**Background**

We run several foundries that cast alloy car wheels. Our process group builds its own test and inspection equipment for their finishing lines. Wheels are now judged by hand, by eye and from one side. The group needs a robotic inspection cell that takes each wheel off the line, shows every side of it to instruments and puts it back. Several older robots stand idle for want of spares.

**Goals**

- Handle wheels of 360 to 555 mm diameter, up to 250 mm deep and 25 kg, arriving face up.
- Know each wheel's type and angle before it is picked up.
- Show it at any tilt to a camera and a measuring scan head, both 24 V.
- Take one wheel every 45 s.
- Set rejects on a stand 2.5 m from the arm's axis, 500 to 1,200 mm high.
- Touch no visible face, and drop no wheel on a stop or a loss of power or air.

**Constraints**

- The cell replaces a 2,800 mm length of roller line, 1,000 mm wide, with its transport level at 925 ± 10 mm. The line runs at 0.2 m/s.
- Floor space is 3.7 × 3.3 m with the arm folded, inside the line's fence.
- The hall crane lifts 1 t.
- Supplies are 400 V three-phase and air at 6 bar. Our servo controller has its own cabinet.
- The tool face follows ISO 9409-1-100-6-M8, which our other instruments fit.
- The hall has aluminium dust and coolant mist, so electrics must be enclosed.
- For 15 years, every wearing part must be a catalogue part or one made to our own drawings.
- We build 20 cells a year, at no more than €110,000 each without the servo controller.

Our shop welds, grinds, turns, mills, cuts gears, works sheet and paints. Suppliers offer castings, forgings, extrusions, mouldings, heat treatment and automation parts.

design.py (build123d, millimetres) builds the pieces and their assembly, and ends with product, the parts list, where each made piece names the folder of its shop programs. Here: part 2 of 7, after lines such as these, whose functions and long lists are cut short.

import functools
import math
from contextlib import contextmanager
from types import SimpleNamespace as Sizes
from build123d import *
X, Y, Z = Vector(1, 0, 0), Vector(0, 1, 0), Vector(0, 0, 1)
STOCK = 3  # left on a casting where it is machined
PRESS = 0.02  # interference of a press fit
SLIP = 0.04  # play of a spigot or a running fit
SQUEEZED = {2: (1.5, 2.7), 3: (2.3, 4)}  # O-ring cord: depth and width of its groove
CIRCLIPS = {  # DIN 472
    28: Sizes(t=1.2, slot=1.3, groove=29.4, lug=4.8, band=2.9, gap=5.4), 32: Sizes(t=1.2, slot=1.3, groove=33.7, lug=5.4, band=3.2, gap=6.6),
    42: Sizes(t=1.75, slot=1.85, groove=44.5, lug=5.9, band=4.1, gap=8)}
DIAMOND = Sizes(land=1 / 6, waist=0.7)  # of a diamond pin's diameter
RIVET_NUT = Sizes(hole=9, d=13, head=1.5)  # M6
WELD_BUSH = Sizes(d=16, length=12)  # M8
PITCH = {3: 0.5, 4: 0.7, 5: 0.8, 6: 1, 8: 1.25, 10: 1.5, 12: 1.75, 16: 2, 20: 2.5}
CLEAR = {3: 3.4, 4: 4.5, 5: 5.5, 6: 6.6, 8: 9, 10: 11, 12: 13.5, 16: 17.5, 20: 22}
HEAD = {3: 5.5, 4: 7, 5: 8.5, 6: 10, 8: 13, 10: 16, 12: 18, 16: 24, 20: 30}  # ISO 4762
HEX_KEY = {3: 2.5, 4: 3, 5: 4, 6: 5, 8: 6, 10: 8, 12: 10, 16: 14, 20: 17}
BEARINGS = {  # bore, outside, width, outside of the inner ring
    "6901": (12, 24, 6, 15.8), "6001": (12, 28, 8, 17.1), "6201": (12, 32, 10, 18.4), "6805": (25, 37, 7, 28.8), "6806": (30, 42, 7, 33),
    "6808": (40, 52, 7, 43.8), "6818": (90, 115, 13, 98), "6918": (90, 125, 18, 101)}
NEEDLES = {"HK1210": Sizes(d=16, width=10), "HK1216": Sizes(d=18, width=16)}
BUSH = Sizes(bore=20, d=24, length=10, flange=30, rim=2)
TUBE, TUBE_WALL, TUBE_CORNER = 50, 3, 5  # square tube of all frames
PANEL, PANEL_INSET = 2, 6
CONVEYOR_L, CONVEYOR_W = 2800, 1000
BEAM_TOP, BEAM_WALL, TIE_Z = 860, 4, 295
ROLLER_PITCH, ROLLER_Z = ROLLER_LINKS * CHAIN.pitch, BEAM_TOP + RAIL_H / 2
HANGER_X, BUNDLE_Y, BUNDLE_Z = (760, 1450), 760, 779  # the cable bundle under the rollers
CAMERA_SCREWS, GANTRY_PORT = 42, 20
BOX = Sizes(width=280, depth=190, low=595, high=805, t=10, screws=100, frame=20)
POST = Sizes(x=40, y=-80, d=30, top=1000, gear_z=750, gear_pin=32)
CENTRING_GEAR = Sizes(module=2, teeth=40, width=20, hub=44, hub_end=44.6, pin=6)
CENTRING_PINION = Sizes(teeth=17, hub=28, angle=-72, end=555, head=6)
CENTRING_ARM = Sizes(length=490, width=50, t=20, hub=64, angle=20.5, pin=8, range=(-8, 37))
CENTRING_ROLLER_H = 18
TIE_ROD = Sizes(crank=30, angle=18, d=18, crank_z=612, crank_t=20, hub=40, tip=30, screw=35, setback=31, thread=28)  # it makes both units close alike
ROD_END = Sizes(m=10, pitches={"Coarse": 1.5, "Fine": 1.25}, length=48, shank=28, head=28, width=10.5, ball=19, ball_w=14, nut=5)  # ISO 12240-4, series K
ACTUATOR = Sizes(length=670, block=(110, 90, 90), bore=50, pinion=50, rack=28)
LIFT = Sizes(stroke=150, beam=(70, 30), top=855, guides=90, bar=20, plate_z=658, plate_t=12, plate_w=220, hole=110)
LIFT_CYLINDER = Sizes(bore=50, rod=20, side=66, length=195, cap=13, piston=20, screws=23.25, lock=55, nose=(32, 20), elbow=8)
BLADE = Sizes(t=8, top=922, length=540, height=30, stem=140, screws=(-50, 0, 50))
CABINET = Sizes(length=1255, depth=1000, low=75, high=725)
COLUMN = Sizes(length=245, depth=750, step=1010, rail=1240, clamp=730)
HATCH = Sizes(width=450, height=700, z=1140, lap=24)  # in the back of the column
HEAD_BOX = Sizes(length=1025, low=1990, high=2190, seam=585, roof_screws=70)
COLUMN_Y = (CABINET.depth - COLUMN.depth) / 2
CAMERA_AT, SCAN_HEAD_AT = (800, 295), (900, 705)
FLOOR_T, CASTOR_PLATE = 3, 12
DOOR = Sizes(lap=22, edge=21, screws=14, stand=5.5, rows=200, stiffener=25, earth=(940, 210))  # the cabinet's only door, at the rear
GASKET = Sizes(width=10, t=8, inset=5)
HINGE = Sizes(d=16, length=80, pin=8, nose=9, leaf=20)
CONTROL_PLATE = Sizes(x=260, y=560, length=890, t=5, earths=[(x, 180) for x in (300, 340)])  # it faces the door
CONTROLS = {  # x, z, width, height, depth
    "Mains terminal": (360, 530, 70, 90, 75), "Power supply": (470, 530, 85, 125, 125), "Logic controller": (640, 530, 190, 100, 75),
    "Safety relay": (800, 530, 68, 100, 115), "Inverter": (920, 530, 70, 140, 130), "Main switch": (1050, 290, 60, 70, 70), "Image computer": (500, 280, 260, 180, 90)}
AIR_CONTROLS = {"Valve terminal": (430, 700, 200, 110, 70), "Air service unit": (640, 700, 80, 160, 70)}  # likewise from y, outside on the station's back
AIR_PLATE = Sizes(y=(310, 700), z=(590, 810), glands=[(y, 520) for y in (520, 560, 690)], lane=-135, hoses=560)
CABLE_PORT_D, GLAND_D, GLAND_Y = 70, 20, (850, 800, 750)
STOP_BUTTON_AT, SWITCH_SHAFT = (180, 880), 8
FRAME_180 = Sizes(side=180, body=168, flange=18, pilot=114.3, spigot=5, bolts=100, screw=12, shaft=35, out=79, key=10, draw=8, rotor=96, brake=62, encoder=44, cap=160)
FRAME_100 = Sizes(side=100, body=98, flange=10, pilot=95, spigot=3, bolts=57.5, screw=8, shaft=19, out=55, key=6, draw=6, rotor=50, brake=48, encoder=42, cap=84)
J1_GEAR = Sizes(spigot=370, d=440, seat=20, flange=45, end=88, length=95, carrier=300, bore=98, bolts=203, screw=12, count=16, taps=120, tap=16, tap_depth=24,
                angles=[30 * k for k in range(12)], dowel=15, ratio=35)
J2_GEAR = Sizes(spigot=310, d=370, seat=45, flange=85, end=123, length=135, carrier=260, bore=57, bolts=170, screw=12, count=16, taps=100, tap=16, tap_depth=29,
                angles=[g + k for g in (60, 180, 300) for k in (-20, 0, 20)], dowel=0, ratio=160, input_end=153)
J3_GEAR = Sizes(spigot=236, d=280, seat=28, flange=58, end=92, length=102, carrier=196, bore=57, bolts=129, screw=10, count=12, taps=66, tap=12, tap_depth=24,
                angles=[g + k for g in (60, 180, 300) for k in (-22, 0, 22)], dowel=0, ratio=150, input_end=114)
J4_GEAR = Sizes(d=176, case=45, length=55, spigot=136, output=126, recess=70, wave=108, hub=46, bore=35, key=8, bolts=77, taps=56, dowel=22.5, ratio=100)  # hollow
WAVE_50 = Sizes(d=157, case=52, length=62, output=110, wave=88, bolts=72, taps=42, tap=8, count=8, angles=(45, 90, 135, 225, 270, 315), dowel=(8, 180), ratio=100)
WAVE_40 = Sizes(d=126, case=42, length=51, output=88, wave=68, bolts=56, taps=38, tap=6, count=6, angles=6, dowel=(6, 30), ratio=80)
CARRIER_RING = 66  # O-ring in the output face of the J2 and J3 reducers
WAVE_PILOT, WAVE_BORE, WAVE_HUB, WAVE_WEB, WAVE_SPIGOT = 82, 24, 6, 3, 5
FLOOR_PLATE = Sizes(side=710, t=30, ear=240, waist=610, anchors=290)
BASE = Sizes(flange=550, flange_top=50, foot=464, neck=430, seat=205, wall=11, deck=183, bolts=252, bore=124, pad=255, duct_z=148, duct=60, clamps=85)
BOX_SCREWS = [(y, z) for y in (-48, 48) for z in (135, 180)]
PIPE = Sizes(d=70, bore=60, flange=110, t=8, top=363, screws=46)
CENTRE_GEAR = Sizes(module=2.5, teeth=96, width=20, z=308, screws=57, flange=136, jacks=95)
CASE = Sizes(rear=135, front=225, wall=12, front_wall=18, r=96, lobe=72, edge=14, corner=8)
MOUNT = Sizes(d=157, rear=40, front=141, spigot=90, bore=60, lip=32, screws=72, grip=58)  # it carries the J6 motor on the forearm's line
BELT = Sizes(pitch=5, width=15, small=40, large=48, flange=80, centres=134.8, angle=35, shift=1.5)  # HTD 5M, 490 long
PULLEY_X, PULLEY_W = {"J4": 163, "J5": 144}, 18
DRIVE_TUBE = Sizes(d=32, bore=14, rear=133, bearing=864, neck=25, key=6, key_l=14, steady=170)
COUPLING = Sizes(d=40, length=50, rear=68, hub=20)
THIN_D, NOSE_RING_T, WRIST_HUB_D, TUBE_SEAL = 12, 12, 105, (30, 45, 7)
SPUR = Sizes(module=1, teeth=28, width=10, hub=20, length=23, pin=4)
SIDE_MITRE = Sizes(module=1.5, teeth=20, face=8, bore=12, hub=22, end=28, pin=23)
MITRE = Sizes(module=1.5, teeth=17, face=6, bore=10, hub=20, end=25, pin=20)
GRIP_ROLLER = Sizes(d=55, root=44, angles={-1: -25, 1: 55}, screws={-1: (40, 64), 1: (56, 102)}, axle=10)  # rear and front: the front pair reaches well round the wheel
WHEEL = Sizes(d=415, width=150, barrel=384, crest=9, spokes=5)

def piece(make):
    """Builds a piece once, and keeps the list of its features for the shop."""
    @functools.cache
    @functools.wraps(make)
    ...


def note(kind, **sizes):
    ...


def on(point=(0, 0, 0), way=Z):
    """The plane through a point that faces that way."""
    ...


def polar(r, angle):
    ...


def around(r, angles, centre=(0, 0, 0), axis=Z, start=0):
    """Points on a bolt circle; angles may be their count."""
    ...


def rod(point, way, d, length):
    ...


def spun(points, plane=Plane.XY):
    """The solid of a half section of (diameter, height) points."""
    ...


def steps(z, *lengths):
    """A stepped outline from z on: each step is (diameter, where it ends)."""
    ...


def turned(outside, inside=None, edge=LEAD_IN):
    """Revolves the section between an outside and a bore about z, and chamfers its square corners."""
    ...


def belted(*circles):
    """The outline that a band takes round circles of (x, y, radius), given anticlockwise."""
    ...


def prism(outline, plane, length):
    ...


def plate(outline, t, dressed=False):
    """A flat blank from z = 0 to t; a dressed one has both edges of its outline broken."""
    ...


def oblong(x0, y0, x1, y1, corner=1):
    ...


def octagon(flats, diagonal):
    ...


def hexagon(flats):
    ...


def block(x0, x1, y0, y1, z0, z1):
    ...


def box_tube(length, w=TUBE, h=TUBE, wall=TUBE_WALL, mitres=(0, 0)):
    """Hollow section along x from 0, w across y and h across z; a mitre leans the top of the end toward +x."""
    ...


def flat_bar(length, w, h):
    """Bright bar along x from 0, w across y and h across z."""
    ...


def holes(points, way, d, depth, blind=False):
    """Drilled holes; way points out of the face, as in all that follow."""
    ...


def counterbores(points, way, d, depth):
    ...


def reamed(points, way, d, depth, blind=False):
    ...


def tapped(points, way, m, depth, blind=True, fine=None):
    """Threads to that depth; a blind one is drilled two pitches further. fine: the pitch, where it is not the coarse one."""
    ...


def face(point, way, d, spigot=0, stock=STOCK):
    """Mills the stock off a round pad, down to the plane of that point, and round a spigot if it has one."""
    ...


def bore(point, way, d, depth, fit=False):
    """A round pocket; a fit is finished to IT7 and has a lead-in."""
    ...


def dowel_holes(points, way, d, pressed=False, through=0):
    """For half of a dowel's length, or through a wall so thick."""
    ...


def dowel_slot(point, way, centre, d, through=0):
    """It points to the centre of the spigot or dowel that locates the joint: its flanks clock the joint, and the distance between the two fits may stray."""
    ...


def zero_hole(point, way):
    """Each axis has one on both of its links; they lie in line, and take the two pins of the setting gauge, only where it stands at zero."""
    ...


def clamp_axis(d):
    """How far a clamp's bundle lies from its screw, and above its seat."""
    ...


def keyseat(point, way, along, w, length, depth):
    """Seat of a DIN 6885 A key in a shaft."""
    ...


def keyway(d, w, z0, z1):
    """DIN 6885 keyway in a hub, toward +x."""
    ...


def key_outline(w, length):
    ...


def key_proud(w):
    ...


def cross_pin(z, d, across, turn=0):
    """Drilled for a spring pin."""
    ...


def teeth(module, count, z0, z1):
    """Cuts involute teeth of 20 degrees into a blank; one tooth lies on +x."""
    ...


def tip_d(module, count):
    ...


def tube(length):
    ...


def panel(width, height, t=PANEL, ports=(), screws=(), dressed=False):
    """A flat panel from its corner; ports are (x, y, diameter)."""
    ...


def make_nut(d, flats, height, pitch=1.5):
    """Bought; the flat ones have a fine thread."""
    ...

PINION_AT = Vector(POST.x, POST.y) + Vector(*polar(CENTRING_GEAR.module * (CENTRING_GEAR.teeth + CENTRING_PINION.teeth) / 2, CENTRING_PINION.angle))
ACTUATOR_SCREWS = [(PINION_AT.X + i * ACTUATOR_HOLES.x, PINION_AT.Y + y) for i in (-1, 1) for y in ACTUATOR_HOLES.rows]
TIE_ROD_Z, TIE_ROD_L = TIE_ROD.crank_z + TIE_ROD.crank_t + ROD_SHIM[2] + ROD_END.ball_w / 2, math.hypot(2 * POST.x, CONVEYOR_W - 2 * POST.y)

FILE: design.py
@piece
def make_box_back():
    """A frame: the box is open right through."""
    b = BOX
    with BuildPart() as back:
        plate(oblong(-b.width / 2, b.low, b.width / 2, BEAM_TOP - 5) - oblong(b.frame - b.width / 2, b.low + b.frame, b.width / 2 - b.frame, b.high - b.frame, b.t), b.t)
        holes([(x, BEAM_TOP - TUBE / 2, b.t) for x in (-b.screws, 0, b.screws)], Z, CLEAR[8], b.t)
    return back.part


@piece
def make_bush():
    with BuildPart() as bush:
        turned(steps(-BUSH.length, (BUSH.d, 0), (BUSH.flange, BUSH.rim)), steps(-BUSH.length, (BUSH.bore, BUSH.rim)), edge=0.3)
    return bush.part


def centring_post(side):
    arm = POST.top - CENTRING_ARM.t
    turned(steps(BOX.low + 1, (BUSH.bore - SLIP, BOX.high + BUSH.rim), (POST.d, arm), (BUSH.bore - SLIP, POST.top)))
    cross_pin(POST.gear_z + POST.gear_pin, CENTRING_GEAR.pin, BUSH.bore)
    cross_pin(POST.top - CENTRING_ARM.t / 2, CENTRING_ARM.pin, BUSH.bore, -90 - side * CENTRING_ARM.angle)


@piece
def make_drive_post():
    with BuildPart() as post:
        centring_post(1)
        cross_pin(TIE_ROD.crank_z + TIE_ROD.crank_t / 2, CENTRING_GEAR.pin, BUSH.bore, TIE_ROD.angle)
    return post.part


@piece
def make_idle_post():
    with BuildPart() as post:
        centring_post(-1)
    return post.part


@piece
def make_centring_gear():
    """The second pin hole lies half a tooth short of a quarter turn further round, so that one gear serves both posts."""
    g = CENTRING_GEAR
    with BuildPart() as gear:
        turned(steps(0, (tip_d(g.module, g.teeth), g.width), (g.hub, g.hub_end)), steps(0, (BUSH.bore, g.hub_end)))
        teeth(g.module, g.teeth, 0, g.width)
        cross_pin(POST.gear_pin, g.pin, g.hub)
        cross_pin(POST.gear_pin, g.pin, g.hub, 90 - 180 / g.teeth)
    return gear.part


@piece
def make_centring_pinion():
    """It makes 60 N m at the arms of the actuator's 26."""
    g, p = CENTRING_GEAR, CENTRING_PINION
    with BuildPart() as gear:
        turned(steps(0, (tip_d(g.module, p.teeth), g.width), (p.hub, g.hub_end)), steps(0, (BUSH.bore, g.hub_end)))
        teeth(g.module, p.teeth, 0, g.width)
        cross_pin(POST.gear_pin, g.pin, p.hub)
    return gear.part


@piece
def make_pinion_shaft():
    p, seat = CENTRING_PINION, BOX.high + BUSH.rim
    with BuildPart() as shaft:
        turned(steps(p.end, (BUSH.bore - SLIP, seat), (POST.d, seat + p.head)))
        cross_pin(POST.gear_z + POST.gear_pin, CENTRING_GEAR.pin, BUSH.bore, p.angle)
        keyseat(((BUSH.bore - SLIP) / 2, 0, p.end + 18), X, Z, 6, 28, 3.5)
    return shaft.part


@piece
def make_tie_crank():
    """A cap screw, tightened to 45 N m with thread locker, clamps the rod end's ball and a hardened shim on it."""
    r = TIE_ROD
    with BuildPart() as crank:
        plate(belted((0, 0, r.hub / 2), (r.crank, 0, r.tip / 2)), r.crank_t)
        reamed([(0, 0, r.crank_t)], Z, BUSH.bore, r.crank_t)
        cross_pin(r.crank_t / 2, CENTRING_GEAR.pin, r.hub + 2)
        tapped([(r.crank, 0, 0)], -Z, ROD_END.m, r.crank_t, blind=False)
    return crank.part


@piece
def make_tie_rod():
    """It joins parallel cranks on the two drive posts, and is set at assembly until the wheel ends midway between the units.
    It is a turnbuckle with 5 of travel each way: half a turn of a rod end gives 0.75, and a turn of the rod, between its two pitches, 0.25."""
    r, length = TIE_ROD, TIE_ROD_L - 2 * TIE_ROD.setback
    with BuildPart() as part:
        note("saw", section={"type": "round", "d": r.d}, length=length, mitres=(0, 0))
        with BuildSketch(Plane.YZ):
            Circle(r.d / 2)
        extrude(amount=length)
        for x, way, pitch in zip((0, length), (-X, X), ROD_END.pitches.values()):
            tapped([(x, 0, 0)], way, ROD_END.m, r.thread, fine=pitch)
        holes([(length / 5, 0, r.d / 2)], Z, 6, r.d)  # for a tommy bar
    return part.part


@piece
def make_rod_end(pitch):
    """Bought: the eye round its ball, with the shank along +x."""
    r = ROD_END
    with BuildPart() as eye:
        Cylinder(r.head / 2, r.width)
        add(rod((0, 0, 0), X, r.m, r.length))
        Sphere((r.ball + SLIP) / 2, mode=Mode.SUBTRACT)
        note("thread", male=True, d=r.m, pitch=pitch, points=[Vector(r.length, 0, 0)], way=X, depth=r.shank)
    return eye.part


def make_lock_nut(pitch):
    return make_nut(ROD_END.m, 17, ROD_END.nut, pitch)


@piece
def make_rod_end_ball():
    r = ROD_END
    with BuildPart() as ball:
        Sphere(r.ball / 2)
        Cylinder(r.ball, r.ball_w, mode=Mode.INTERSECT)
        holes([(0, 0, r.ball_w / 2)], Z, GRIP_ROLLER.axle + 0.02, r.ball_w)
    return ball.part


@piece
def make_centring_arm():
    a = CENTRING_ARM
    with BuildPart() as arm:
        with BuildSketch() as outline:
            add(belted((0, 0, a.width / 2), (a.length, 0, a.width / 2)))
            Circle(a.hub / 2)
            fillet([v for v in outline.vertices() if abs(abs(v.Y) - a.width / 2) < 0.01 and 0 < v.X < a.hub], 30)
        plate(outline.sketch, a.t, dressed=True)
        reamed([(0, 0, a.t)], Z, BUSH.bore, a.t)
        cross_pin(a.t / 2, a.pin, a.hub)
        tapped([(a.length, 0, 0)], -Z, 8, a.t, blind=False)
    return arm.part


@piece
def make_centring_roller():
    """It turns on a shoulder screw under the arm's tip, so that it rolls round the rim and doesn't wedge it."""
    h = CENTRING_ROLLER_H
    with BuildPart() as roller:
        turned(steps(0, (CENTRING_ARM.width + 4, h)), steps(0, (17, h - 11.6), (GRIP_ROLLER.axle + 0.1, h)), edge=1)
    return roller.part


@piece
def make_rotary_actuator():
    """Bought: rack and pinion between two air cylinders; its top is z = 0."""
    a, (length, width, height), half = ACTUATOR, ACTUATOR.block, ACTUATOR.length / 2
    with BuildPart() as body:
        add(prism(oblong(-length / 2, -width / 2, length / 2, a.rack + a.bore / 2 + 7, 5), on((0, 0, -height)), height))
        for side in (-1, 1):
            add(rod((side * length / 2, a.rack, -height / 2 - 8), X * side, a.bore + 6, half - length / 2))
            add(prism(oblong(-34, -34, 34, 34, 8), on((side * (half - 36), a.rack, -height / 2 - 8), X * side), 36))
        holes([(0, 0, 0)], Z, a.pinion + 0.1, height - 8, blind=True)
        holes([(x - PINION_AT.X, y - PINION_AT.Y, 0) for x, y in ACTUATOR_SCREWS], Z, CLEAR[8], height)
    return body.part


@piece
def make_actuator_pinion():
    with BuildPart() as pinion:
        turned(steps(8.1 - ACTUATOR.block[2], (ACTUATOR.pinion, -0.5)), steps(8.1 - ACTUATOR.block[2], (BUSH.bore, -0.5)))
        keyway(BUSH.bore, 6, -50, 0)
    return pinion.part


# ================================================================ lift: from the middle of a gap between two rollers
LIFT_UNDER, LIFT_BAR_Z = LIFT.top - LIFT.beam[1], LIFT.top + BUSH.rim + 1
LIFT_PLATE_TOP, LIFT_PLATE_X = LIFT.plate_z + LIFT.plate_t, ROLLER_PITCH - BLADE.t / 2
LIFT_LOCK_Z = LIFT_UNDER - LIFT_CYLINDER.lock
LIFT_REAR = LIFT_LOCK_Z - LIFT_CYLINDER.length


def lift_screws(x, z):
    return [(x + i * LIFT_CYLINDER.screws, k * LIFT_CYLINDER.screws, z) for i in (-1, 1) for k in (-1, 1)]


@piece
def make_lift_beam():
    w, h = LIFT.beam
    with BuildPart() as beam:
        middle = CONVEYOR_W / 2 - TUBE
        flat_bar(2 * middle, w, h)
        holes([(middle, 0, h / 2)], Z, LIFT_CYLINDER.rod + 4, h)
        holes(lift_screws(middle, h / 2), Z, CLEAR[8], h)
        reamed([(middle + s * LIFT.guides, 0, h / 2) for s in (-1, 1)], Z, BUSH.d, h)
    return beam.part


@piece
def make_lift_cylinder():
    """Bought: compact, with both ports in its rear cap; the rod lock screws onto its nose."""
    c = LIFT_CYLINDER
    with BuildPart() as body:
        add(prism(oblong(-c.side / 2, -c.side / 2, c.side / 2, c.side / 2, 6), on((0, 0, LIFT_REAR)), c.length))
        add(rod((0, 0, LIFT_LOCK_Z), Z, *c.nose))
        note("thread", male=True, d=c.nose[0], pitch=1.5, points=[Vector(0, 0, LIFT_LOCK_Z)], way=-Z, depth=c.nose[1])
        add([rod((0, 0, LIFT_REAR + c.cap), Z, c.bore + 0.1, c.piston + LIFT.stroke), rod((0, 0, LIFT_UNDER), -Z, c.rod + 0.1, c.lock + 2 * c.cap)], mode=Mode.SUBTRACT)
    return body.part


@piece
def make_lift_lock():
    """Bought with the cylinder: its springs clamp the rod whenever its air falls under 3 bar, and the laden lift would sink only under 1.8."""
    c = LIFT_CYLINDER
    with BuildPart() as lock:
        add(prism(oblong(-c.side / 2, -c.side / 2, c.side / 2, c.side / 2, 6), on((0, 0, LIFT_LOCK_Z)), c.lock))
        add([rod((0, c.side / 2, LIFT_LOCK_Z + 18), Y, 10, c.elbow), rod((0, c.side / 2 + c.elbow, LIFT_LOCK_Z), Z, 12, 25)])  # push-in elbow
        holes([(0, 0, LIFT_UNDER)], Z, c.rod + 0.1, c.lock)
        counterbores([(0, 0, LIFT_LOCK_Z)], -Z, *c.nose)
        note("thread", male=False, d=c.nose[0], pitch=1.5, points=[Vector(0, 0, LIFT_LOCK_Z)], way=-Z, depth=c.nose[1])
        tapped(lift_screws(0, LIFT_UNDER), Z, 8, 18)
    return lock.part


@piece
def make_lift_piston():
    c = LIFT_CYLINDER
    with BuildPart() as piston:
        turned(steps(LIFT_REAR + c.cap, (c.bore, LIFT_REAR + c.cap + c.piston), (c.rod, LIFT_BAR_Z)))
        tapped([(0, 0, LIFT_BAR_Z)], Z, 8, 18)
    return piston.part


@piece
def make_lift_bar():
    """It joins the piston to the guide rods, and rises between two rollers."""
    w = LIFT.bar
    with BuildPart() as bar:
        flat_bar(2 * (LIFT.guides + w), w, w)
        holes([(w + k * LIFT.guides, 0, w / 2) for k in range(3)], Z, CLEAR[8], w)
    return bar.part


@piece
def make_guide_rod():
    with BuildPart() as part:
        turned(steps(LIFT_PLATE_TOP, (BUSH.bore - SLIP, LIFT_BAR_Z)))
        tapped([(0, 0, LIFT_PLATE_TOP)], -Z, 8, 18)
        tapped([(0, 0, LIFT_BAR_Z)], Z, 8, 18)
    return part.part


@piece
def make_lift_plate():
    """It hangs on the guide rods round the cylinder."""
    t = LIFT.plate_t
    with BuildPart() as part:
        plate(oblong(-LIFT_PLATE_X, -LIFT.plate_w / 2, LIFT_PLATE_X, LIFT.plate_w / 2, 3), t)
        holes([(0, 0, t)], Z, LIFT.hole, t)
        holes([(0, s * LIFT.guides, t) for s in (-1, 1)], Z, CLEAR[8], t)
        for side in (-1, 1):
            tapped([(side * LIFT_PLATE_X, y, t / 2) for y in BLADE.screws], X * side, 6, 14)
    return part.part


@piece
def make_lift_blade():
    b = BLADE
    with BuildPart() as blade:
        with BuildSketch() as outline:
            add([oblong(-b.length / 2, b.top - b.height, b.length / 2, b.top, 5), oblong(-b.stem / 2, LIFT.plate_z, b.stem / 2, b.top - 1, 5)])
            fillet([v for v in outline.vertices() if abs(abs(v.X) - b.stem / 2) < 0.01 and abs(v.Y - b.top + b.height) < 0.01], 20)
        plate(outline.sketch, b.t)
        holes([(y, LIFT.plate_z + LIFT.plate_t / 2, b.t) for y in b.screws], Z, CLEAR[6], b.t)
    return blade.part


# ================================================================ C-frame station: from its near left corner
OPENING_W, OPENING_H = CABINET.length - COLUMN.length - TUBE, CABINET.high - CABINET.low - CASTOR_PLATE - 2 * TUBE
DOOR_W, DOOR_H = OPENING_W + 2 * DOOR.lap + DOOR.edge, OPENING_H + 2 * DOOR.lap
HEAD_RAIL_L = HEAD_BOX.length - COLUMN.length - TUBE
HEAD_GAP = HEAD_BOX.high - HEAD_BOX.low - 2 * TUBE
COLUMN_INSIDE, COLUMN_GAP = COLUMN.depth - 2 * TUBE, COLUMN.length - 2 * TUBE
CABINET_INSIDE = CABINET.depth - 2 * TUBE


@piece
def make_step_post():
    return tube(COLUMN.step - PANEL - CABINET.low - CASTOR_PLATE)


@piece
def make_table_post():
    return tube(CABINET.high - CABINET.low - CASTOR_PLATE)


@piece
def make_cabinet_rail():
    return tube(OPENING_W)


@piece
def make_column_tie():
    return tube(COLUMN_GAP)


@piece
def make_column_post():
    return tube(HEAD_BOX.high - COLUMN.step + PANEL)


@piece
def make_head_rail():
    return tube(HEAD_RAIL_L)


ROOF_L = (HEAD_BOX.length - COLUMN.length) / 2 - 1
ROOF_X = (COLUMN.length + 1, HEAD_BOX.length - ROOF_L)
ROOF_SCREWS = [(x, y) for y in (TUBE / 2, COLUMN.depth - TUBE / 2) for x in (HEAD_BOX.roof_screws, ROOF_L - HEAD_BOX.roof_screws)]


@piece
def make_roof_rail():
    with BuildPart() as rail:
        box_tube(HEAD_RAIL_L)
        holes([(start + x - COLUMN.length, 0, TUBE / 2) for start in ROOF_X for x, _ in ROOF_SCREWS[:2]], Z, RIVET_NUT.hole, TUBE_WALL)
    return rail.part


@piece
def make_column_rail():
    """It crosses the column's front; the optics' cables are clamped to its inner side."""
    with BuildPart() as rail:
        box_tube(COLUMN_INSIDE)
        holes([(COLUMN.clamp - COLUMN_Y - TUBE + clamp_axis(13)[0], TUBE / 2, 0)], Y, RIVET_NUT.hole, TUBE_WALL)
    return rail.part


@piece
def make_head_cross_tube():
    return tube(COLUMN_INSIDE)


@piece
def make_head_corner():
    return tube(HEAD_BOX.high - HEAD_BOX.low)


@piece
def make_head_strut():
    return tube(HEAD_GAP)


@piece
def make_castor_plate():
    with BuildPart() as part:
        plate(oblong(-TUBE / 2, -TUBE / 2, TUBE / 2, TUBE / 2, TUBE_CORNER), CASTOR_PLATE)
        tapped([(0, 0, CASTOR_PLATE)], Z, 12, CASTOR_PLATE, blind=False)
    return part.part


@piece
def make_castor():
    """Bought: a braked swivel castor with an M12 stem, drawn with its brake on."""
    with BuildPart() as castor:
        add(spun([(0, 15), (12, 15), (12, 0), (44, 0), (44, -12), (30, -18), (0, -18)]))
        note("thread", male=True, d=12, pitch=PITCH[12], points=[Vector(0, 0, 15)], way=Z, depth=15)
        axle = 25 - CABINET.low
        for side in (-1, 1):
            add(prism(belted((0, -24, 12), (8, axle, 9)), Plane((0, side * 14.5 + 1.5, 0), x_dir=X, z_dir=-Y), 3))
        add(spun([(0, -13), (16, -13), (16, -12), (42, -12), (50, -7), (50, 7), (42, 12), (16, 12), (16, 13), (0, 13)], on((8, 0, axle), Y)))
    return castor.part


@piece
def make_cabinet_floor():
    return panel(OPENING_W, CABINET_INSIDE, FLOOR_T)


@piece
def make_step_floor():
    return panel(COLUMN_GAP, CABINET_INSIDE, FLOOR_T, ports=[(COLUMN_GAP / 2, y - TUBE, GLAND_D + 0.2) for y in GLAND_Y])


@piece
def make_cable_gland():
    """Bought: it seats on z = 0, and its dome nut grips the cable."""
    with BuildPart() as gland:
        turned(steps(-10, (GLAND_D, 0), (24, 9), (25, 22)) + [(17, 27)], steps(-10, (13, 27)), edge=0)
        add(prism(hexagon(25), on((0, 0, 1)), 5.5) - rod((0, 0, 0), Z, 13, 7))
        note("thread", male=True, d=GLAND_D, pitch=1.5, points=[Vector(0, 0, 0)], way=Z, depth=10)
    return gland.part


@piece
def make_grommet(d, t, blind=False):
    """Bought, for a hole of d in sheet from z = 0 to t."""
    with BuildPart() as grommet:
        turned(steps(-2, (d + 4, 0), (d, t), (d + 8, t + 2)), None if blind else steps(-2, (d - 8, t + 2)))
    return grommet.part


@piece
def make_cable_entry(cables):
    """Bought: a grommet whose membrane is pierced for each cable, at (x, y, diameter), and seals on it."""
    with BuildPart() as entry:
        add(make_grommet(CABLE_PORT_D, PANEL, True))
        for x, y, d in cables:
            holes([(x, y, PANEL + 2)], Z, d, PANEL + 4)
    return entry.part


@piece
def make_table_top():
    return panel(CABINET.length - COLUMN.length, CABINET.depth, FLOOR_T, dressed=True)


@piece
def make_step_top():
    return panel(COLUMN.length, COLUMN_Y)


@piece
def make_step_side():
    return panel(COLUMN_GAP, COLUMN.step - PANEL - CABINET.low - 2 * TUBE - CASTOR_PLATE, ports=[(COLUMN_GAP / 2, BUNDLE_Z - CABINET.low - TUBE - CASTOR_PLATE, CABLE_PORT_D)])


@piece
def make_step_back():
    low = CABINET.low + TUBE + CASTOR_PLATE
    ports = [(*STOP_BUTTON_AT, 22.5)] + [(y, z, GLAND_D + 0.2) for y, z in AIR_PLATE.glands]
    return panel(CABINET_INSIDE, COLUMN.step - PANEL - TUBE - low, ports=[(y - TUBE, z - low, d) for y, z, d in ports])


@piece
def make_air_plate():
    """It carries all that holds air outside the cabinet, where it is shut off, set and drained with the door closed."""
    p = AIR_PLATE
    with BuildPart() as part:
        plate(oblong(p.y[0], p.z[0], p.y[1], p.z[1], 6), PANEL_INSET, dressed=True)
        tapped([(y, z, PANEL_INSET) for y, z in control_screws(AIR_CONTROLS)], Z, 5, PANEL_INSET, blind=False)
    return part.part


@piece
def make_column_deck():
    """It shuts the cabinet off from column and head, which hold only 24 V; its gland has an insert for two cables."""
    return panel(COLUMN_GAP, COLUMN_INSIDE, ports=[(COLUMN_GAP / 2, COLUMN.clamp - COLUMN_Y - TUBE, GLAND_D + 0.2)])


@piece
def make_step_front():
    return panel(CABINET_INSIDE, COLUMN.step - PANEL - TUBE - CABINET.high)


@piece
def make_column_side():
    return panel(COLUMN_GAP, HEAD_BOX.low - COLUMN.step + PANEL)


@piece
def make_column_apron():
    return panel(COLUMN_INSIDE, COLUMN.rail - TUBE / 2 - COLUMN.step + PANEL)


@piece
def make_column_face():
    return panel(COLUMN_INSIDE, HEAD_BOX.low - COLUMN.rail - TUBE / 2)


HATCH_AT = Vector((COLUMN_INSIDE - HATCH.width) / 2 - HATCH.lap, HATCH.z - HATCH.lap - COLUMN.step + PANEL)
HATCH_SCREWS = [(HATCH.lap / 2 + i * (HATCH.width + HATCH.lap), HATCH.lap / 2 + k * (HATCH.height + HATCH.lap) / 2) for i in (0, 1) for k in (0, 1, 2)]


@piece
def make_column_back():
    h, (x, y, _) = HATCH, HATCH_AT + Vector(HATCH.lap, HATCH.lap)
    with BuildPart() as back:
        plate(oblong(0, 0, COLUMN_INSIDE, HEAD_BOX.low - COLUMN.step + PANEL) - oblong(x, y, x + h.width, y + h.height, 20), PANEL)
        holes([HATCH_AT + Vector(*p, PANEL) for p in HATCH_SCREWS], Z, RIVET_NUT.hole, PANEL)
    return back.part


@piece
def make_column_hatch():
    return panel(HATCH.width + 2 * HATCH.lap, HATCH.height + 2 * HATCH.lap, screws=HATCH_SCREWS, dressed=True)


@piece
def make_column_cheek():
    return panel(COLUMN_GAP, HEAD_GAP)


@piece
def make_head_side():
    return panel((HEAD_RAIL_L - TUBE) / 2, HEAD_GAP)


@piece
def make_head_end():
    return panel(COLUMN_INSIDE, HEAD_GAP)


@piece
def make_column_roof():
    return panel(COLUMN.length - 1, COLUMN.depth, dressed=True)


@piece
def make_head_roof():
    """Screwed on, so that the head can be painted and wired from above."""
    return panel(ROOF_L, COLUMN.depth, screws=ROOF_SCREWS, dressed=True)


@piece
def make_head_floor():
    t = 5
    with BuildPart() as floor:
        plate(oblong(COLUMN.length, COLUMN_Y, HEAD_BOX.length, COLUMN_Y + COLUMN.depth, TUBE_CORNER), t, dressed=True)
        holes([(*CAMERA_AT, t), (*SCAN_HEAD_AT, t)], Z, 30, t)
        tapped(around(CAMERA_SCREWS, 2, (*CAMERA_AT, t)) + around(65, 2, (*SCAN_HEAD_AT, t), start=90), Z, 5, t, blind=False)
    return floor.part


@piece
def make_cabinet_front():
    return panel(OPENING_W, OPENING_H)


@piece
def make_cabinet_end():
    return panel(CABINET_INSIDE, OPENING_H)


DOOR_X, DOOR_Z = COLUMN.length - DOOR.lap + DOOR_W, CABINET.low + CASTOR_PLATE + TUBE - DOOR.lap  # the lower corner of its free edge; it opens away from the arm
HANDLE_AT = (DOOR_X - CONTROLS["Main switch"][0], CONTROLS["Main switch"][1] - DOOR_Z)
DOOR_SCREWS = [(DOOR.screws, DOOR_H / 2 + s * DOOR.rows) for s in (-1, 1)]  # each in line with a stiffener and a hinge


@piece
def make_switch_door():
    """All that carries 400 V lies behind it, and the main switch's handle lets it open only when off."""
    return panel(DOOR_W, DOOR_H, ports=[(*DOOR.earth, 5), (*HANDLE_AT, 22.5)] + [(x, y, CLEAR[8]) for x, y in DOOR_SCREWS], dressed=True)


@piece
def make_door_post():
    """The door is screwed down on two bushes that stand out of it, outside the gasket."""
    foot = CABINET.low + CASTOR_PLATE
    with BuildPart() as post:
        box_tube(CABINET.high - foot)
        holes([(DOOR_Z + y - foot, DOOR_X - x - CABINET.length + TUBE / 2, TUBE / 2) for x, y in DOOR_SCREWS], Z, WELD_BUSH.d, TUBE_WALL)
    return post.part


@piece
def make_door_stiffener():
    """Two of them keep the door flat against its gasket."""
    with BuildPart() as part:
        box_tube(OPENING_W - DOOR.stiffener, DOOR.stiffener, DOOR.stiffener, PANEL)
    return part.part


@piece
def make_door_gasket():
    """Bought by the metre and stuck to the door; drawn before the screws squeeze it by a third."""
    outline = lambda inset, corner: oblong(DOOR.edge + inset, inset, DOOR_W - inset, DOOR_H - inset, corner)
    with BuildPart() as gasket:
        extrude(outline(GASKET.inset, GASKET.width + 2) - outline(GASKET.inset + GASKET.width, 2), GASKET.t, dir=-Z)
    return gasket.part


@piece
def make_hinge_half(upper):
    """Bought: the halves meet on z = 0. The lower holds the pin and is welded on by its nose, the upper by a leaf; both point to +x."""
    h, half_width = HINGE, HINGE.nose - DOOR.stand
    with BuildPart() as half:
        turned([(h.d, 0), (h.d, h.length / 2 - 6), (h.d / 2, h.length / 2)])
        if upper:
            add(block(0, h.nose + h.leaf, PANEL - half_width, half_width, 1, h.length / 2 - 6))
            holes([(0, 0, 0)], -Z, h.pin + 0.1, 3 * h.pin + 1, blind=True)
        else:
            add([block(0, h.nose, -half_width, half_width, 1, h.length / 2 - 6), rod((0, 0, 0), -Z, h.pin, 3 * h.pin)])
    return half.part


@piece
def make_earth_stud():
    """Bought: clinched into the door, flush with its outside."""
    with BuildPart() as stud:
        add(spun([(0, 0), (5, 0), (5, 11.4), (3.8, 12), (0, 12)]))
    return stud.part


def control_screws(units):
    return [(x, z + s * (height / 2 + 9)) for x, z, _, height, _ in units.values() for s in (-1, 1)]


@piece
def make_control_plate():
    p = CONTROL_PLATE
    with BuildPart() as part:
        plate(oblong(p.x, CABINET.low + CASTOR_PLATE + PANEL_INSET + FLOOR_T, p.x + p.length, CABINET.high, 4), p.t)
        tapped([(x, z, p.t) for x, z in control_screws(CONTROLS)] + [(x, z, p.t) for x, z in p.earths], Z, 5, p.t, blind=False)
    return part.part


@piece
def make_control(name):
    """Bought: a control unit on its mounting tabs, with a row of terminals along its lower edge."""
    _, _, width, height, depth = (CONTROLS | AIR_CONTROLS)[name]
    with BuildPart() as unit:
        add(prism(oblong(-width / 2, -height / 2, width / 2, height / 2, 3), on(), depth))
        add(prism(oblong(-12, -height / 2 - 17, 12, height / 2 + 17, 3), on(), 3))
        add(block(5 - width / 2, width / 2 - 5, 5 - height / 2, 22 - height / 2, depth, depth + 12))
        holes([(0, s * (height / 2 + 9), 3) for s in (-1, 1)], Z, CLEAR[5], 3)
        if name == "Main switch":  # its shaft reaches the handle in the door
            add(rod((0, 0, depth), Z, SWITCH_SHAFT, CABINET.depth + DOOR.stand - CONTROL_PLATE.y - depth))
    return unit.part


@piece
def make_stop_button():
    with BuildPart() as button:
        add(spun([(0, 34), (30, 33), (40, 27), (40, 20), (24, 17), (24, 8), (30, 8), (30, 0), (22, 0), (22, -40), (0, -40)]))
        note("thread", male=True, d=22, pitch=1.5, points=[Vector(0, 0, 0)], way=Z, depth=14)
    return button.part


@piece
def make_main_switch_handle():
    """Bought: it couples to the switch's shaft, and lets the door go only when it is off; it is drawn turned on and fixed."""
    with BuildPart() as handle:
        turned(steps(-14, (22, 0), (60, 10), (44, 16)), steps(-14, (SWITCH_SHAFT + 1, 0), (0, 16)), edge=1)
        add(prism(oblong(-6, -21, 6, 21, 3), on((0, 0, 16)), 16))
        note("thread", male=True, d=22, pitch=1.5, points=[Vector(0, 0, 0)], way=Z, depth=14)
    return handle.part

@piece
def make_wheel():
    """The work: a cast wheel lying face up, its lower flange on z = 0."""
    d, h, barrel, crest = WHEEL.d, WHEEL.width, WHEEL.barrel, WHEEL.crest
    with BuildPart() as wheel:
        rim = [(d - 15, 0), (d, crest - 1.5), (d, crest + 1.5), (d - 15, 2 * crest), (barrel + 4, 26), (barrel, 45), (barrel - 4, 95), (barrel, h - 28), (d - 12, h - 16), (d, h - 8), (d - 6, h)]
        dish = [(d - 18, h), (barrel - 12, h - 20), (140, h - 4), (110, h - 8), (62, h - 8), (62, h - 44), (150, h - 44), (190, h - 28), (barrel - 15, h - 40)]
        add(spun(rim + dish + [(barrel - 15, 95), (barrel - 10, 45), (barrel - 8, 20), (d - 27, 0)]))
        with BuildSketch(Plane.XY.offset(h - 50)):
            for half, inner, start in ((22, 82, 0), (5.5, 104, 180 / WHEEL.spokes)):
                with PolarLocations(0, WHEEL.spokes, start):
                    add(belted((inner, 0, half * 0.6), (*polar(172, -half), 9), (172, 0, 11), (*polar(172, half), 9)) if half > 10 else belted((inner, 0, 5), (170, 0, 12)))
        extrude(amount=50, mode=Mode.SUBTRACT)
        holes(around(50, WHEEL.spokes, (0, 0, h), start=36), Z, 15, 50)
    return wheel.part


# ================================================================ bought drive parts
@piece
def make_screw(m, length):
    """ISO 4762."""
    with BuildPart() as screw:
        tip = min(0.6, 0.12 * m)
        add(spun([(0, -length), (m - 2 * tip, -length), (m, tip - length), (m, 0), (HEAD[m], 0), (HEAD[m], 0.9 * m), (HEAD[m] - 0.18 * m, m), (0, m)]))
        add(prism(hexagon(HEX_KEY[m]), on((0, 0, 0.45 * m)), m), mode=Mode.SUBTRACT)
    return screw.part


@piece
def make_button_screw(m, length):
    """ISO 7380."""
    d, h = {4: (7.6, 2.2), 5: (9.5, 2.75), 6: (10.5, 3.3), 8: (14, 4.4)}[m]
    with BuildPart() as screw:
        add(spun([(0, -length), (m - 1.2, -length), (m, 0.6 - length), (m, 0), (d, 0), (d, 0.15 * h), (0.9 * d, 0.4 * h), (0.7 * d, 0.78 * h), (0.46 * d, h), (0, h)]))
        add(prism(hexagon({4: 2.5, 5: 3, 6: 4, 8: 5}[m]), on((0, 0, 0.4 * h)), h), mode=Mode.SUBTRACT)
    return screw.part


@piece
def make_set_screw(m, length):
    """ISO 4026."""
    with BuildPart() as screw:
        tip = min(0.6, 0.12 * m)
        add(spun([(0, -length), (m - 2 * tip, -length), (m, tip - length), (m, 0), (0, 0)]))
        add(prism(hexagon(m / 2), on((0, 0, -0.4 * length)), length), mode=Mode.SUBTRACT)
    return screw.part


@piece
def make_spring_pin(d, length):
    """ISO 8752, as it sits in its hole."""
    with BuildPart() as pin:
        turned(steps(0, (d, length)), steps(0, (0.6 * d, length)), edge=0.06 * d)
        add(block(0, d, -0.06 * d, 0.06 * d, 0, length), mode=Mode.SUBTRACT)
    return pin.part


@piece
def make_circlip(d):
    """DIN 472, sprung into its groove."""
    c = CIRCLIPS[d]
    with BuildPart() as ring:
        with BuildSketch():
            Circle(c.groove / 2)
            Circle(c.groove / 2 - c.band, mode=Mode.SUBTRACT)
            with Locations((0, c.lug / 2 + 0.6 - c.groove / 2)):
                Rectangle(c.gap + 8, c.lug - 1.2)
            Circle(c.groove / 2, mode=Mode.INTERSECT)
            Rectangle(c.gap, c.groove, align=(Align.CENTER, Align.MAX), mode=Mode.SUBTRACT)
        extrude(amount=c.t)
        holes([(s * (c.gap / 2 + 2), c.lug / 2 + 0.8 - c.groove / 2, c.t) for s in (-1, 1)], Z, 2, c.t)
    return ring.part


@piece
def make_pin(d, length):
    """ISO 2338."""
    with BuildPart() as pin:
        turned(steps(0, (d, length)), edge=0.08 * d)
    return pin.part


@piece
def make_diamond_pin(d, length):
    """Bought: its round shank is pressed in. Its head bears on two lands, toward +y and -y, and is relieved along x, where the hole may stray by 0.1."""
    land, waist = DIAMOND.land * d / 2, DIAMOND.waist * d / 2
    with BuildPart() as pin:
        turned(steps(0, (d, length / 2), (d - SLIP, length)), edge=0.08 * d)
        with BuildSketch(Plane.XY.offset(length / 2)):
            Circle(d)
            Polygon((waist, 0), (land, d / 2), (-land, d / 2), (-waist, 0), (-land, -d / 2), (land, -d / 2), align=None, mode=Mode.SUBTRACT)
        extrude(amount=length / 2, mode=Mode.SUBTRACT)
    return pin.part


@piece
def make_key(w, length):
    """DIN 6885 A, lying on the floor of its seat."""
    with BuildPart() as key:
        add(prism(key_outline(w, length), on(), {4: 4, 6: 6, 8: 7}[w]))
    return key.part


@piece
def make_ring(bore_d, d, width):
    with BuildPart() as ring:
        turned(steps(0, (d, width)), steps(0, (bore_d, width)), edge=0.3 * (width > 1.5))
    return ring.part


def make_needle_bearing(code):
    return make_ring(THIN_D + SLIP, NEEDLES[code].d, NEEDLES[code].width)


@piece
def make_bearing_ring(code, inner):
    """The outer ring is drawn with its shields, and with its balls as a band in the inner ring's raceway; it stands back where it faces a shaft's shoulder."""
    small, d, width, land = BEARINGS[code]
    race, a, b = land - 1.2, width / 3, 2 * width / 3
    with BuildPart() as ring:
        if inner:
            turned(steps(0, (land, a), (race, b), (land, width)), steps(0, (small, width)), edge=0.3)
        else:
            rim = d - land + small
            turned(steps(0, (d, width)), steps(0, (rim, 0.3), (land + 0.06, a + 0.03), (race + 0.06, b - 0.03), (land + 0.06, width - 0.3), (rim, width)), edge=0.3)
    return ring.part


@piece
def make_lip_seal(small, d, width, lip=0):
    """lip: how much smaller than its shaft the lip is when free; without it, the lip is drawn as it sits."""
    with BuildPart() as seal:
        add(spun([(small + 1, 0), (d, 0), (d, width), (d - 3, width), (d - 3, 2), (small + 5, 2), (small + 5, width - 1), (small - lip, width - 2), (small + 1, width - 5)]))
    return seal.part


@piece
def make_o_ring(small, cord):
    with BuildPart() as ring:
        Torus((small + cord) / 2, cord / 2)
    return ring.part


def motor_section(frame):
    return octagon(frame.body, 2 * frame.bolts - HEAD[frame.screw] - 2)


def motor_frame(large):
    return FRAME_180 if large else FRAME_100


@piece
def make_stator(large, length):
    """Flange on z = 0 with the housing and windings below it."""
    f = motor_frame(large)
    with BuildPart() as stator:
        add(prism(octagon(f.side, 2 * f.bolts + 2.6 * f.screw), on((0, 0, -f.flange)), f.flange))
        add(prism(motor_section(f), on((0, 0, -length)), length - 1))
        add(rod((0, 0, 0), Z, f.pilot - SLIP, f.spigot))
        with BuildSketch(Plane.XY.offset(18 - length)):  # cooling flutes
            with PolarLocations(f.body / 2, 4):
                with GridLocations(1, f.side / 7, 1, 3):
                    Rectangle(5, f.side / 18)
        extrude(amount=length - f.flange - 30, mode=Mode.SUBTRACT)
        add(spun(steps(-length, (f.shaft + 0.1, 14 - length), (f.rotor + 2, -24), (f.shaft + 0.1, f.spigot)) + [(0, f.spigot), (0, -length)]), mode=Mode.SUBTRACT)
        holes(around(f.bolts, 4, start=45), Z, CLEAR[f.screw], f.flange)
    return stator.part


@piece
def make_rotor(large, length):
    f = motor_frame(large)
    with BuildPart() as rotor:
        brake = -length - f.brake
        turned(steps(brake - 20, (f.shaft / 2, brake), (f.shaft, -length - 22), (f.rotor * 0.9, -length - 16), (f.shaft, 14.2 - length), (f.rotor, -24.2), (f.shaft, f.out)))
        key = key_outline(f.key, f.out - 20)
        add(prism(key, Plane((0, 0, f.out / 2 + 6), x_dir=Z, z_dir=X), f.shaft / 2 + key_proud(f.key)))
        tapped([(0, 0, f.out)], Z, f.draw, 2.5 * f.draw)
    return rotor.part


def motor_socket(large):
    """Where the plug sits, from the front of the brake; it points to -z."""
    return Vector(0, motor_frame(large).body / 2 + 15, -30)


@piece
def make_brake(large):
    """Spring brake round its friction disc; it carries the socket for power, brake and encoder."""
    f, socket = motor_frame(large), motor_socket(large)
    with BuildPart() as brake:
        add(prism(motor_section(f), on((0, 0, -f.brake)), f.brake))
        add(block(-13, 13, f.body / 2 - 1, socket.Y + 13, socket.Z, -4))
        add(rod(socket, -Z, 23, 12))
        note("thread", male=True, d=23, pitch=1, points=[socket - Z * 12], way=-Z, depth=12)
        add(spun(steps(-f.brake, (f.shaft + 1, -22.3), (f.rotor * 0.9 + 2, -15.7), (f.shaft + 1, 0)) + [(0, 0), (0, -f.brake)]), mode=Mode.SUBTRACT)
    return brake.part


@piece
def make_encoder(large):
    f = motor_frame(large)
    with BuildPart() as cap:
        turned(steps(-f.encoder, (f.cap, 0)), [(0, -f.encoder), (0, -24)] + steps(-24, (f.shaft / 2 + 1, -8), (f.cap - 8, 0)), edge=3)
    return cap.part


@piece
def make_plug():
    with BuildPart() as plug:
        turned(steps(0, (28, 16), (24, 40), (17, 50)), steps(0, (23, 12)) + [(0, 12), (0, 50)])
        note("thread", male=False, d=23, pitch=1, points=[Vector(0, 0, 0)], way=-Z, depth=12)
    return plug.part


CYCLOIDS = {"J1": J1_GEAR, "J2": J2_GEAR, "J3": J3_GEAR}
MAIN_BEARING, CYCLOID_DISC, OUTPUT_LIP = 16, 11, 2.5


@piece
def make_reducer_case(axis):
    g = CYCLOIDS[axis]
    with BuildPart() as case:
        turned(steps(0, (g.spigot - SLIP, g.seat), (g.d, g.flange), (g.spigot, g.end)),
               steps(0, (g.carrier + 20, 2 + MAIN_BEARING), (g.carrier + 2, g.end - 12 - MAIN_BEARING), (g.carrier + 20, g.end)), edge=1)
        holes(around(g.bolts, g.count, (0, 0, g.flange), start=180 / g.count), Z, CLEAR[g.screw], g.flange - g.seat)
        dowel_holes([(g.bolts, 0, g.flange)], Z, 10, pressed=True, through=g.flange - g.seat)
    return case.part


@piece
def make_reducer_carrier(axis):
    g = CYCLOIDS[axis]
    waist = 24 + 2 * CYCLOID_DISC + 2
    with BuildPart() as carrier:
        turned(steps(2, (g.carrier - 16.06, 2 + MAIN_BEARING), (g.carrier - 4, 24), (g.bore + 20, waist), (g.carrier - 4, g.end - 12 - MAIN_BEARING),
                     (g.carrier - 16.06, g.end - 12), (g.carrier - SLIP, g.length)),
               steps(2, (g.bore, 52), (PIPE.d + SLIP, g.length)) if axis == "J1" else steps(2, (g.bore, g.length)))
        tapped(around(g.taps, g.angles, (0, 0, g.length)), Z, g.tap, g.tap_depth)
        dowel_holes(around(g.taps, [g.dowel], (0, 0, g.length)), Z, 10, pressed=True)
        if axis == "J1":
            tapped(around(PIPE.screws, 4, (0, 0, g.length), start=45), Z, 6, 14)
        else:
            deep, wide = SQUEEZED[3]
            add(spun([(CARRIER_RING, 0), (CARRIER_RING + 2 * wide, 0), (CARRIER_RING + 2 * wide, deep), (CARRIER_RING, deep)], on((0, 0, g.length - deep))), mode=Mode.SUBTRACT)
    return carrier.part


@piece
def make_cycloid_disc(axis):
    """Its lobes and the three cranks that swing it are not drawn."""
    g = CYCLOIDS[axis]
    with BuildPart() as disc:
        add(rod((1.5, 0, 0), Z, g.carrier - 3, CYCLOID_DISC) - rod((0, 0, 0), Z, g.bore + 20, CYCLOID_DISC))
    return disc.part


@piece
def make_input_gear(axis):
    """Sits on the motor's shaft and is drawn up by a bolt; z = 0 is the motor's flange."""
    f, end = FRAME_180, CYCLOIDS[axis].input_end
    with BuildPart() as gear:
        turned(steps(24, (54, f.out + 8), (36, end)), steps(24, (f.shaft + 0.02, f.out), (CLEAR[8], end)))
        keyway(f.shaft, f.key, 24, f.out)
    return gear.part


@piece
def make_j1_sun():
    with BuildPart() as sun:
        turned(steps(-11, (CENTRE_GEAR.flange - SLIP, -1), (J1_GEAR.bore - 0.1, 51.8)), steps(-11, (PIPE.d + 6, 51.8)))
        tapped(around(CENTRE_GEAR.screws, 6, (0, 0, -11)), -Z, 8, 10, blind=False)
    return sun.part


def wave_size(axis):
    return WAVE_40 if axis == "J6" else WAVE_50


@piece
def make_wave_case(axis):
    """Circular spline and the outer ring of the crossed roller bearing."""
    w = wave_size(axis)
    with BuildPart() as case:
        turned(steps(-3, (WAVE_PILOT - SLIP, 0), (w.d, w.case), (w.output + 10 - SLIP, w.case + 5)),
               steps(-3, (34.1, WAVE_HUB + 2), (w.wave + 5, w.case - 12), (w.output + 0.1, w.case - 8), (w.output + 6.1, w.case), (w.output + 0.1, w.case + 5)))
        if axis == "J5":
            tapped(around(w.bolts, w.count, start=180 / w.count), -Z, 6, 14)
        else:
            holes(around(w.bolts, w.count, (0, 0, w.case), start=180 / w.count), Z, CLEAR[6], w.case)
    return case.part


@piece
def make_wave_output(axis):
    """Flexspline and the inner ring of the crossed roller bearing."""
    w = wave_size(axis)
    with BuildPart() as output:
        turned(steps(10, (w.wave + 4, w.case - 11.8), (w.output, w.case - 7.9), (w.output + 6, w.case - 0.1), (w.output, w.length)),
               steps(10, (w.wave + 1, w.case - 11), (WAVE_BORE, w.length)))
        tapped(around(w.taps, w.angles, (0, 0, w.length)), Z, w.tap, 14)
        dowel_holes(around(w.taps, w.dowel[1:], (0, 0, w.length)), Z, w.dowel[0])
    return output.part


@piece
def make_wave_generator(axis):
    """It runs in the unit's own input bearings. That of J5 carries its shaft, which a screw draws against a web; the J6 shaft has bearings of its own, and floats in it."""
    w = wave_size(axis)
    with BuildPart() as generator:
        end = w.case - 12
        web = WAVE_WEB if axis == "J5" else 0
        turned(steps(WAVE_HUB, (34, 10), (w.wave, 24), (34, end)), steps(WAVE_HUB, (THIN_D + SLIP, end - web), *[(CLEAR[4], end)] * bool(web)))
        keyway(THIN_D, 4, WAVE_HUB, end - web)
    return generator.part


@piece
def make_j4_case():
    """It stands between elbow and forearm, with a spigot in each."""
    g, s = J4_GEAR, WAVE_SPIGOT
    with BuildPart() as case:
        turned(steps(-s, (g.spigot - SLIP, 0), (g.d, g.case), (g.spigot - SLIP, g.case + s)),
               steps(-s, (g.hub + 0.1, WAVE_HUB + 2), (g.wave + 5, g.case - 12), (g.output + 0.1, g.case - 8), (g.output + 6.1, g.case), (g.output + 0.1, g.case + s)))
        holes(around(g.bolts, 8, (0, 0, g.case), start=22.5), Z, CLEAR[8], g.case)
        dowel_holes([(g.bolts, 0, g.case)], Z, 8, through=g.case)
    return case.part


@piece
def make_j4_output():
    g = J4_GEAR
    with BuildPart() as output:
        turned(steps(10, (g.wave + 4, g.case - 11.8), (g.output, g.case - 7.9), (g.output + 6, g.case - 0.1), (g.output, g.length)),
               steps(10, (g.wave + 1, g.case - 11), (g.hub + 0.1, g.length - WAVE_SPIGOT - 1), (g.recess, g.length)))
        tapped(around(g.taps, 8, (0, 0, g.length)), Z, 8, 14)
        dowel_holes(around(g.taps, [g.dowel], (0, 0, g.length)), Z, 8)
    return output.part


@piece
def make_j4_input():
    """The wave generator on its hollow shaft, with the pulley's key."""
    g, rear = J4_GEAR, PULLEY_X["J4"] - CASE.front
    with BuildPart() as shaft:
        turned(steps(rear, (g.hub, 10), (g.wave, 24), (g.hub, g.case + 2)), steps(rear, (g.bore, g.case + 2)))
        add(prism(key_outline(g.key, PULLEY_W - 2), Plane((g.hub / 2 - 1, 0, rear + PULLEY_W / 2), x_dir=Z, z_dir=X), 1 + key_proud(g.key)))
    return shaft.part


def pulley_outline(count):
    r = count * BELT.pitch / math.tau - 0.57
    with BuildSketch() as outline:
        Circle(r)
        with PolarLocations(r - 0.6, count):
            Circle(1.55, mode=Mode.SUBTRACT)
    return outline.sketch.face()


@piece
def make_motor_pulley():
    """Bought, HTD 5M, without flanges, so that it slides into its belt; the belt runs about z = 0 and the hub lies above it."""
    with BuildPart() as pulley:
        add([prism(pulley_outline(BELT.small), on((0, 0, -10)), 20), rod((0, 0, 10), Z, 34, 11)])
        holes([(0, 0, 21)], Z, FRAME_100.shaft + 0.02, 31)
        keyway(FRAME_100.shaft, FRAME_100.key, -10, 21)
        tapped([(0, 17, 15.5)], Y, 5, 8, blind=False)
    return pulley.part


PULLEY_SEATS = {"J4": (J4_GEAR.hub, J4_GEAR.key), "J5": (BEARINGS["6806"][0], DRIVE_TUBE.key)}  # bore and key


@piece
def make_axis_pulley(axis):
    """Its key drives it, a set screw keeps it in line, and its two flanges guide the belt."""
    d, key_w = PULLEY_SEATS[axis]
    with BuildPart() as pulley:
        add([prism(pulley_outline(BELT.large), on(), PULLEY_W), rod((0, 0, 0), Z, BELT.flange, 1), rod((0, 0, PULLEY_W), -Z, BELT.flange, 1)])
        holes([(0, 0, PULLEY_W)], Z, d + 0.02, PULLEY_W)
        keyway(d, key_w, 0, PULLEY_W)
        tapped([(0, 38, PULLEY_W / 2)], Y, 5, 38.5 - d / 2, blind=False)
    return pulley.part


@piece
def make_belt():
    """Its teeth are left off."""
    loop = lambda out: belted((0, 0, BELT.large * BELT.pitch / math.tau + out), (BELT.centres, 0, BELT.small * BELT.pitch / math.tau + out))
    with BuildPart() as belt:
        add(prism((loop(1.2) - loop(-0.55)).faces()[0], on((0, 0, -BELT.width / 2)), BELT.width))
    return belt.part


@piece
def make_coupling():
    """Bought: two keyed hubs and a metal bellows, which takes up offset and growth."""
    c, f = COUPLING, FRAME_100
    with BuildPart() as coupling:
        step = MOUNT.rear + f.out + 1 - c.rear
        turned(steps(0, (c.d, c.hub), (c.d - 6, c.length - c.hub), (c.d, c.length)), steps(0, (f.shaft + 0.02, step), (THIN_D + 0.02, c.length)))
        keyway(f.shaft, f.key, 0, step)
        keyway(THIN_D, 4, step, c.length)
        for z, d in ((c.hub / 2, f.shaft), (c.length - c.hub / 2, THIN_D)):
            tapped([(0, -c.d / 2, z)], -Y, 5, (c.d - d) / 2 + 0.7, blind=False)
    return coupling.part


def mitre(b):
    """Bought straight mitre gear: the apex of its cone is the origin, and a tooth lies on +x."""
    cone, r = math.pi / 4, b.module * b.teeth / 2
    reach = r / math.sin(cone)
    toe, virtual, pressure = 1 - b.face / reach, r / math.cos(cone), math.radians(20)
    involute = lambda a: math.tan(a) - a

    def flank(rise, side):
        half = (math.pi * b.module / 2 - 0.16) / 2 / virtual + involute(pressure) - involute(math.acos(min(virtual * math.cos(pressure) / (virtual + rise), 1)))
        up = (virtual + rise) * math.cos(half) - virtual
        return Vector(r + up * math.cos(cone), side * (virtual + rise) * math.sin(half), reach * math.cos(cone) - up * math.sin(cone))

    rises = [b.module * k for k in (-1.45, -0.5, 0, 0.5, 0.95)]
    heel = [flank(rise, -1) for rise in rises] + [flank(rise, 1) for rise in rises[::-1]]
    tooth = Solid.make_loft([Wire.make_polygon([p * k for p in heel]) for k in (0.999, toe * 1.001)], ruled=True)
    root, under = ((2 * (r - depth * math.cos(cone)), reach * math.cos(cone) + depth * math.sin(cone)) for depth in (1.25 * b.module, 2.2 * b.module))
    add(spun([(b.bore, under[1] * toe), (under[0] * toe, under[1] * toe), (root[0] * toe, root[1] * toe), root, under, (b.hub, under[1] + 0.3), (b.hub, b.end), (b.bore, b.end)]))
    add([tooth.rotate(Axis.Z, 360 * k / b.teeth) for k in range(b.teeth)])
    cross_pin(b.pin, SPUR.pin, b.hub)


@piece
def make_side_mitre():
    with BuildPart() as gear:
        mitre(SIDE_MITRE)
    return gear.part


@piece
def make_mitre_gear():
    with BuildPart() as gear:
        mitre(MITRE)
    return gear.part


# ================================================================ base
@piece
def make_floor_plate():
    p = FLOOR_PLATE
    with BuildPart() as part:
        with BuildSketch() as outline:
            Rectangle(p.waist, p.waist)
            with GridLocations(p.side - p.ear, p.side - p.ear, 2, 2):
                RectangleRounded(p.ear, p.ear, 60)
        plate(outline.sketch, p.t, dressed=True)
        tapped(around(BASE.bolts, 8, (0, 0, p.t), start=22.5), Z, 20, p.t, blind=False)
        holes([(i * p.anchors, k * p.anchors, p.t) for i in (-1, 1) for k in (-1, 1)], Z, 24, p.t)  # for the hall's M20 anchors
        reamed(around(BASE.bolts, (90, 270), (0, 0, p.t)), Z, 12 - PRESS, p.t)
    return part.part


@functools.cache
def base_body():
    b, low = BASE, FLOOR_PLATE.t - STOCK
    with BuildPart() as body:
        add(spun([(0, low), (b.flange, low), (b.flange - 2, b.flange_top - 2), (b.flange - 8, b.flange_top + 1), (b.foot + 10, b.flange_top + 1), (b.foot, b.flange_top + 6),
                  (b.neck, b.seat - 5), (b.neck - 14, b.seat + STOCK), (0, b.seat + STOCK)]))
        with BuildSketch(Plane.XY.offset(b.flange_top - 2)):  # pad of the connector box
            add(oblong(-b.pad - 4.5, -69, -190, 69, 10))
        extrude(amount=b.seat - b.flange_top - 4, taper=1.2)
    return body.part


@functools.cache
def base_room():
    b, low = BASE, FLOOR_PLATE.t - STOCK
    inner = b.neck - 2 * b.wall
    return spun([(0, low), (b.foot - 2 * b.wall + 6, low), (inner + 8, b.deck - 10), (inner - 12, b.deck), (b.bore + 2, b.deck), (b.bore, b.seat + STOCK), (0, b.seat + STOCK)])


@functools.cache
def base_casting():
    return base_body() - base_room()


@piece
def make_base():
    b, g, floor = BASE, J1_GEAR, FLOOR_PLATE.t
    with BuildPart() as base:
        add(base_casting())
        face((0, 0, floor), -Z, b.flange + 2)
        counterbores(around(g.taps, g.angles, (0, 0, b.deck)), -Z, 26, 2)
        holes(around(g.taps, g.angles, (0, 0, b.deck + 2)), -Z, CLEAR[g.tap], b.seat - b.deck + 1)
        holes(around(b.bolts, 8, (0, 0, floor), start=22.5), -Z, CLEAR[20], b.flange_top - floor + 1)
        holes(around(b.clamps, 4, (0, 0, b.deck), start=45), -Z, 10, b.seat - b.deck + STOCK)  # it is machined on these
        reamed([(0, -b.bolts, floor)], -Z, 12, b.flange_top - floor + 1)
        dowel_slot((0, b.bolts, floor), -Z, (0, -b.bolts, floor), 12, through=b.flange_top - floor + 1)
        bore((0, 0, b.seat + STOCK), Z, g.carrier, STOCK, fit=True)
        dowel_slot(*around(g.taps, [-g.dowel], (0, 0, b.seat)), Z, (0, 0, b.seat), 10)
        zero_hole((0, -b.neck / 2 - 1, b.deck + 9), -Y)
        counterbores(around(b.bolts, 8, (0, 0, b.flange_top + 3), start=22.5), Z, 32, 3)
        face((-b.pad, 0, b.duct_z + 8), -X, 166, stock=5)
        bore((-b.pad, 0, b.duct_z), -X, b.duct, 54)
        tapped([(-b.pad, y, z) for y, z in BOX_SCREWS], -X, 8, 14)
    return base.part
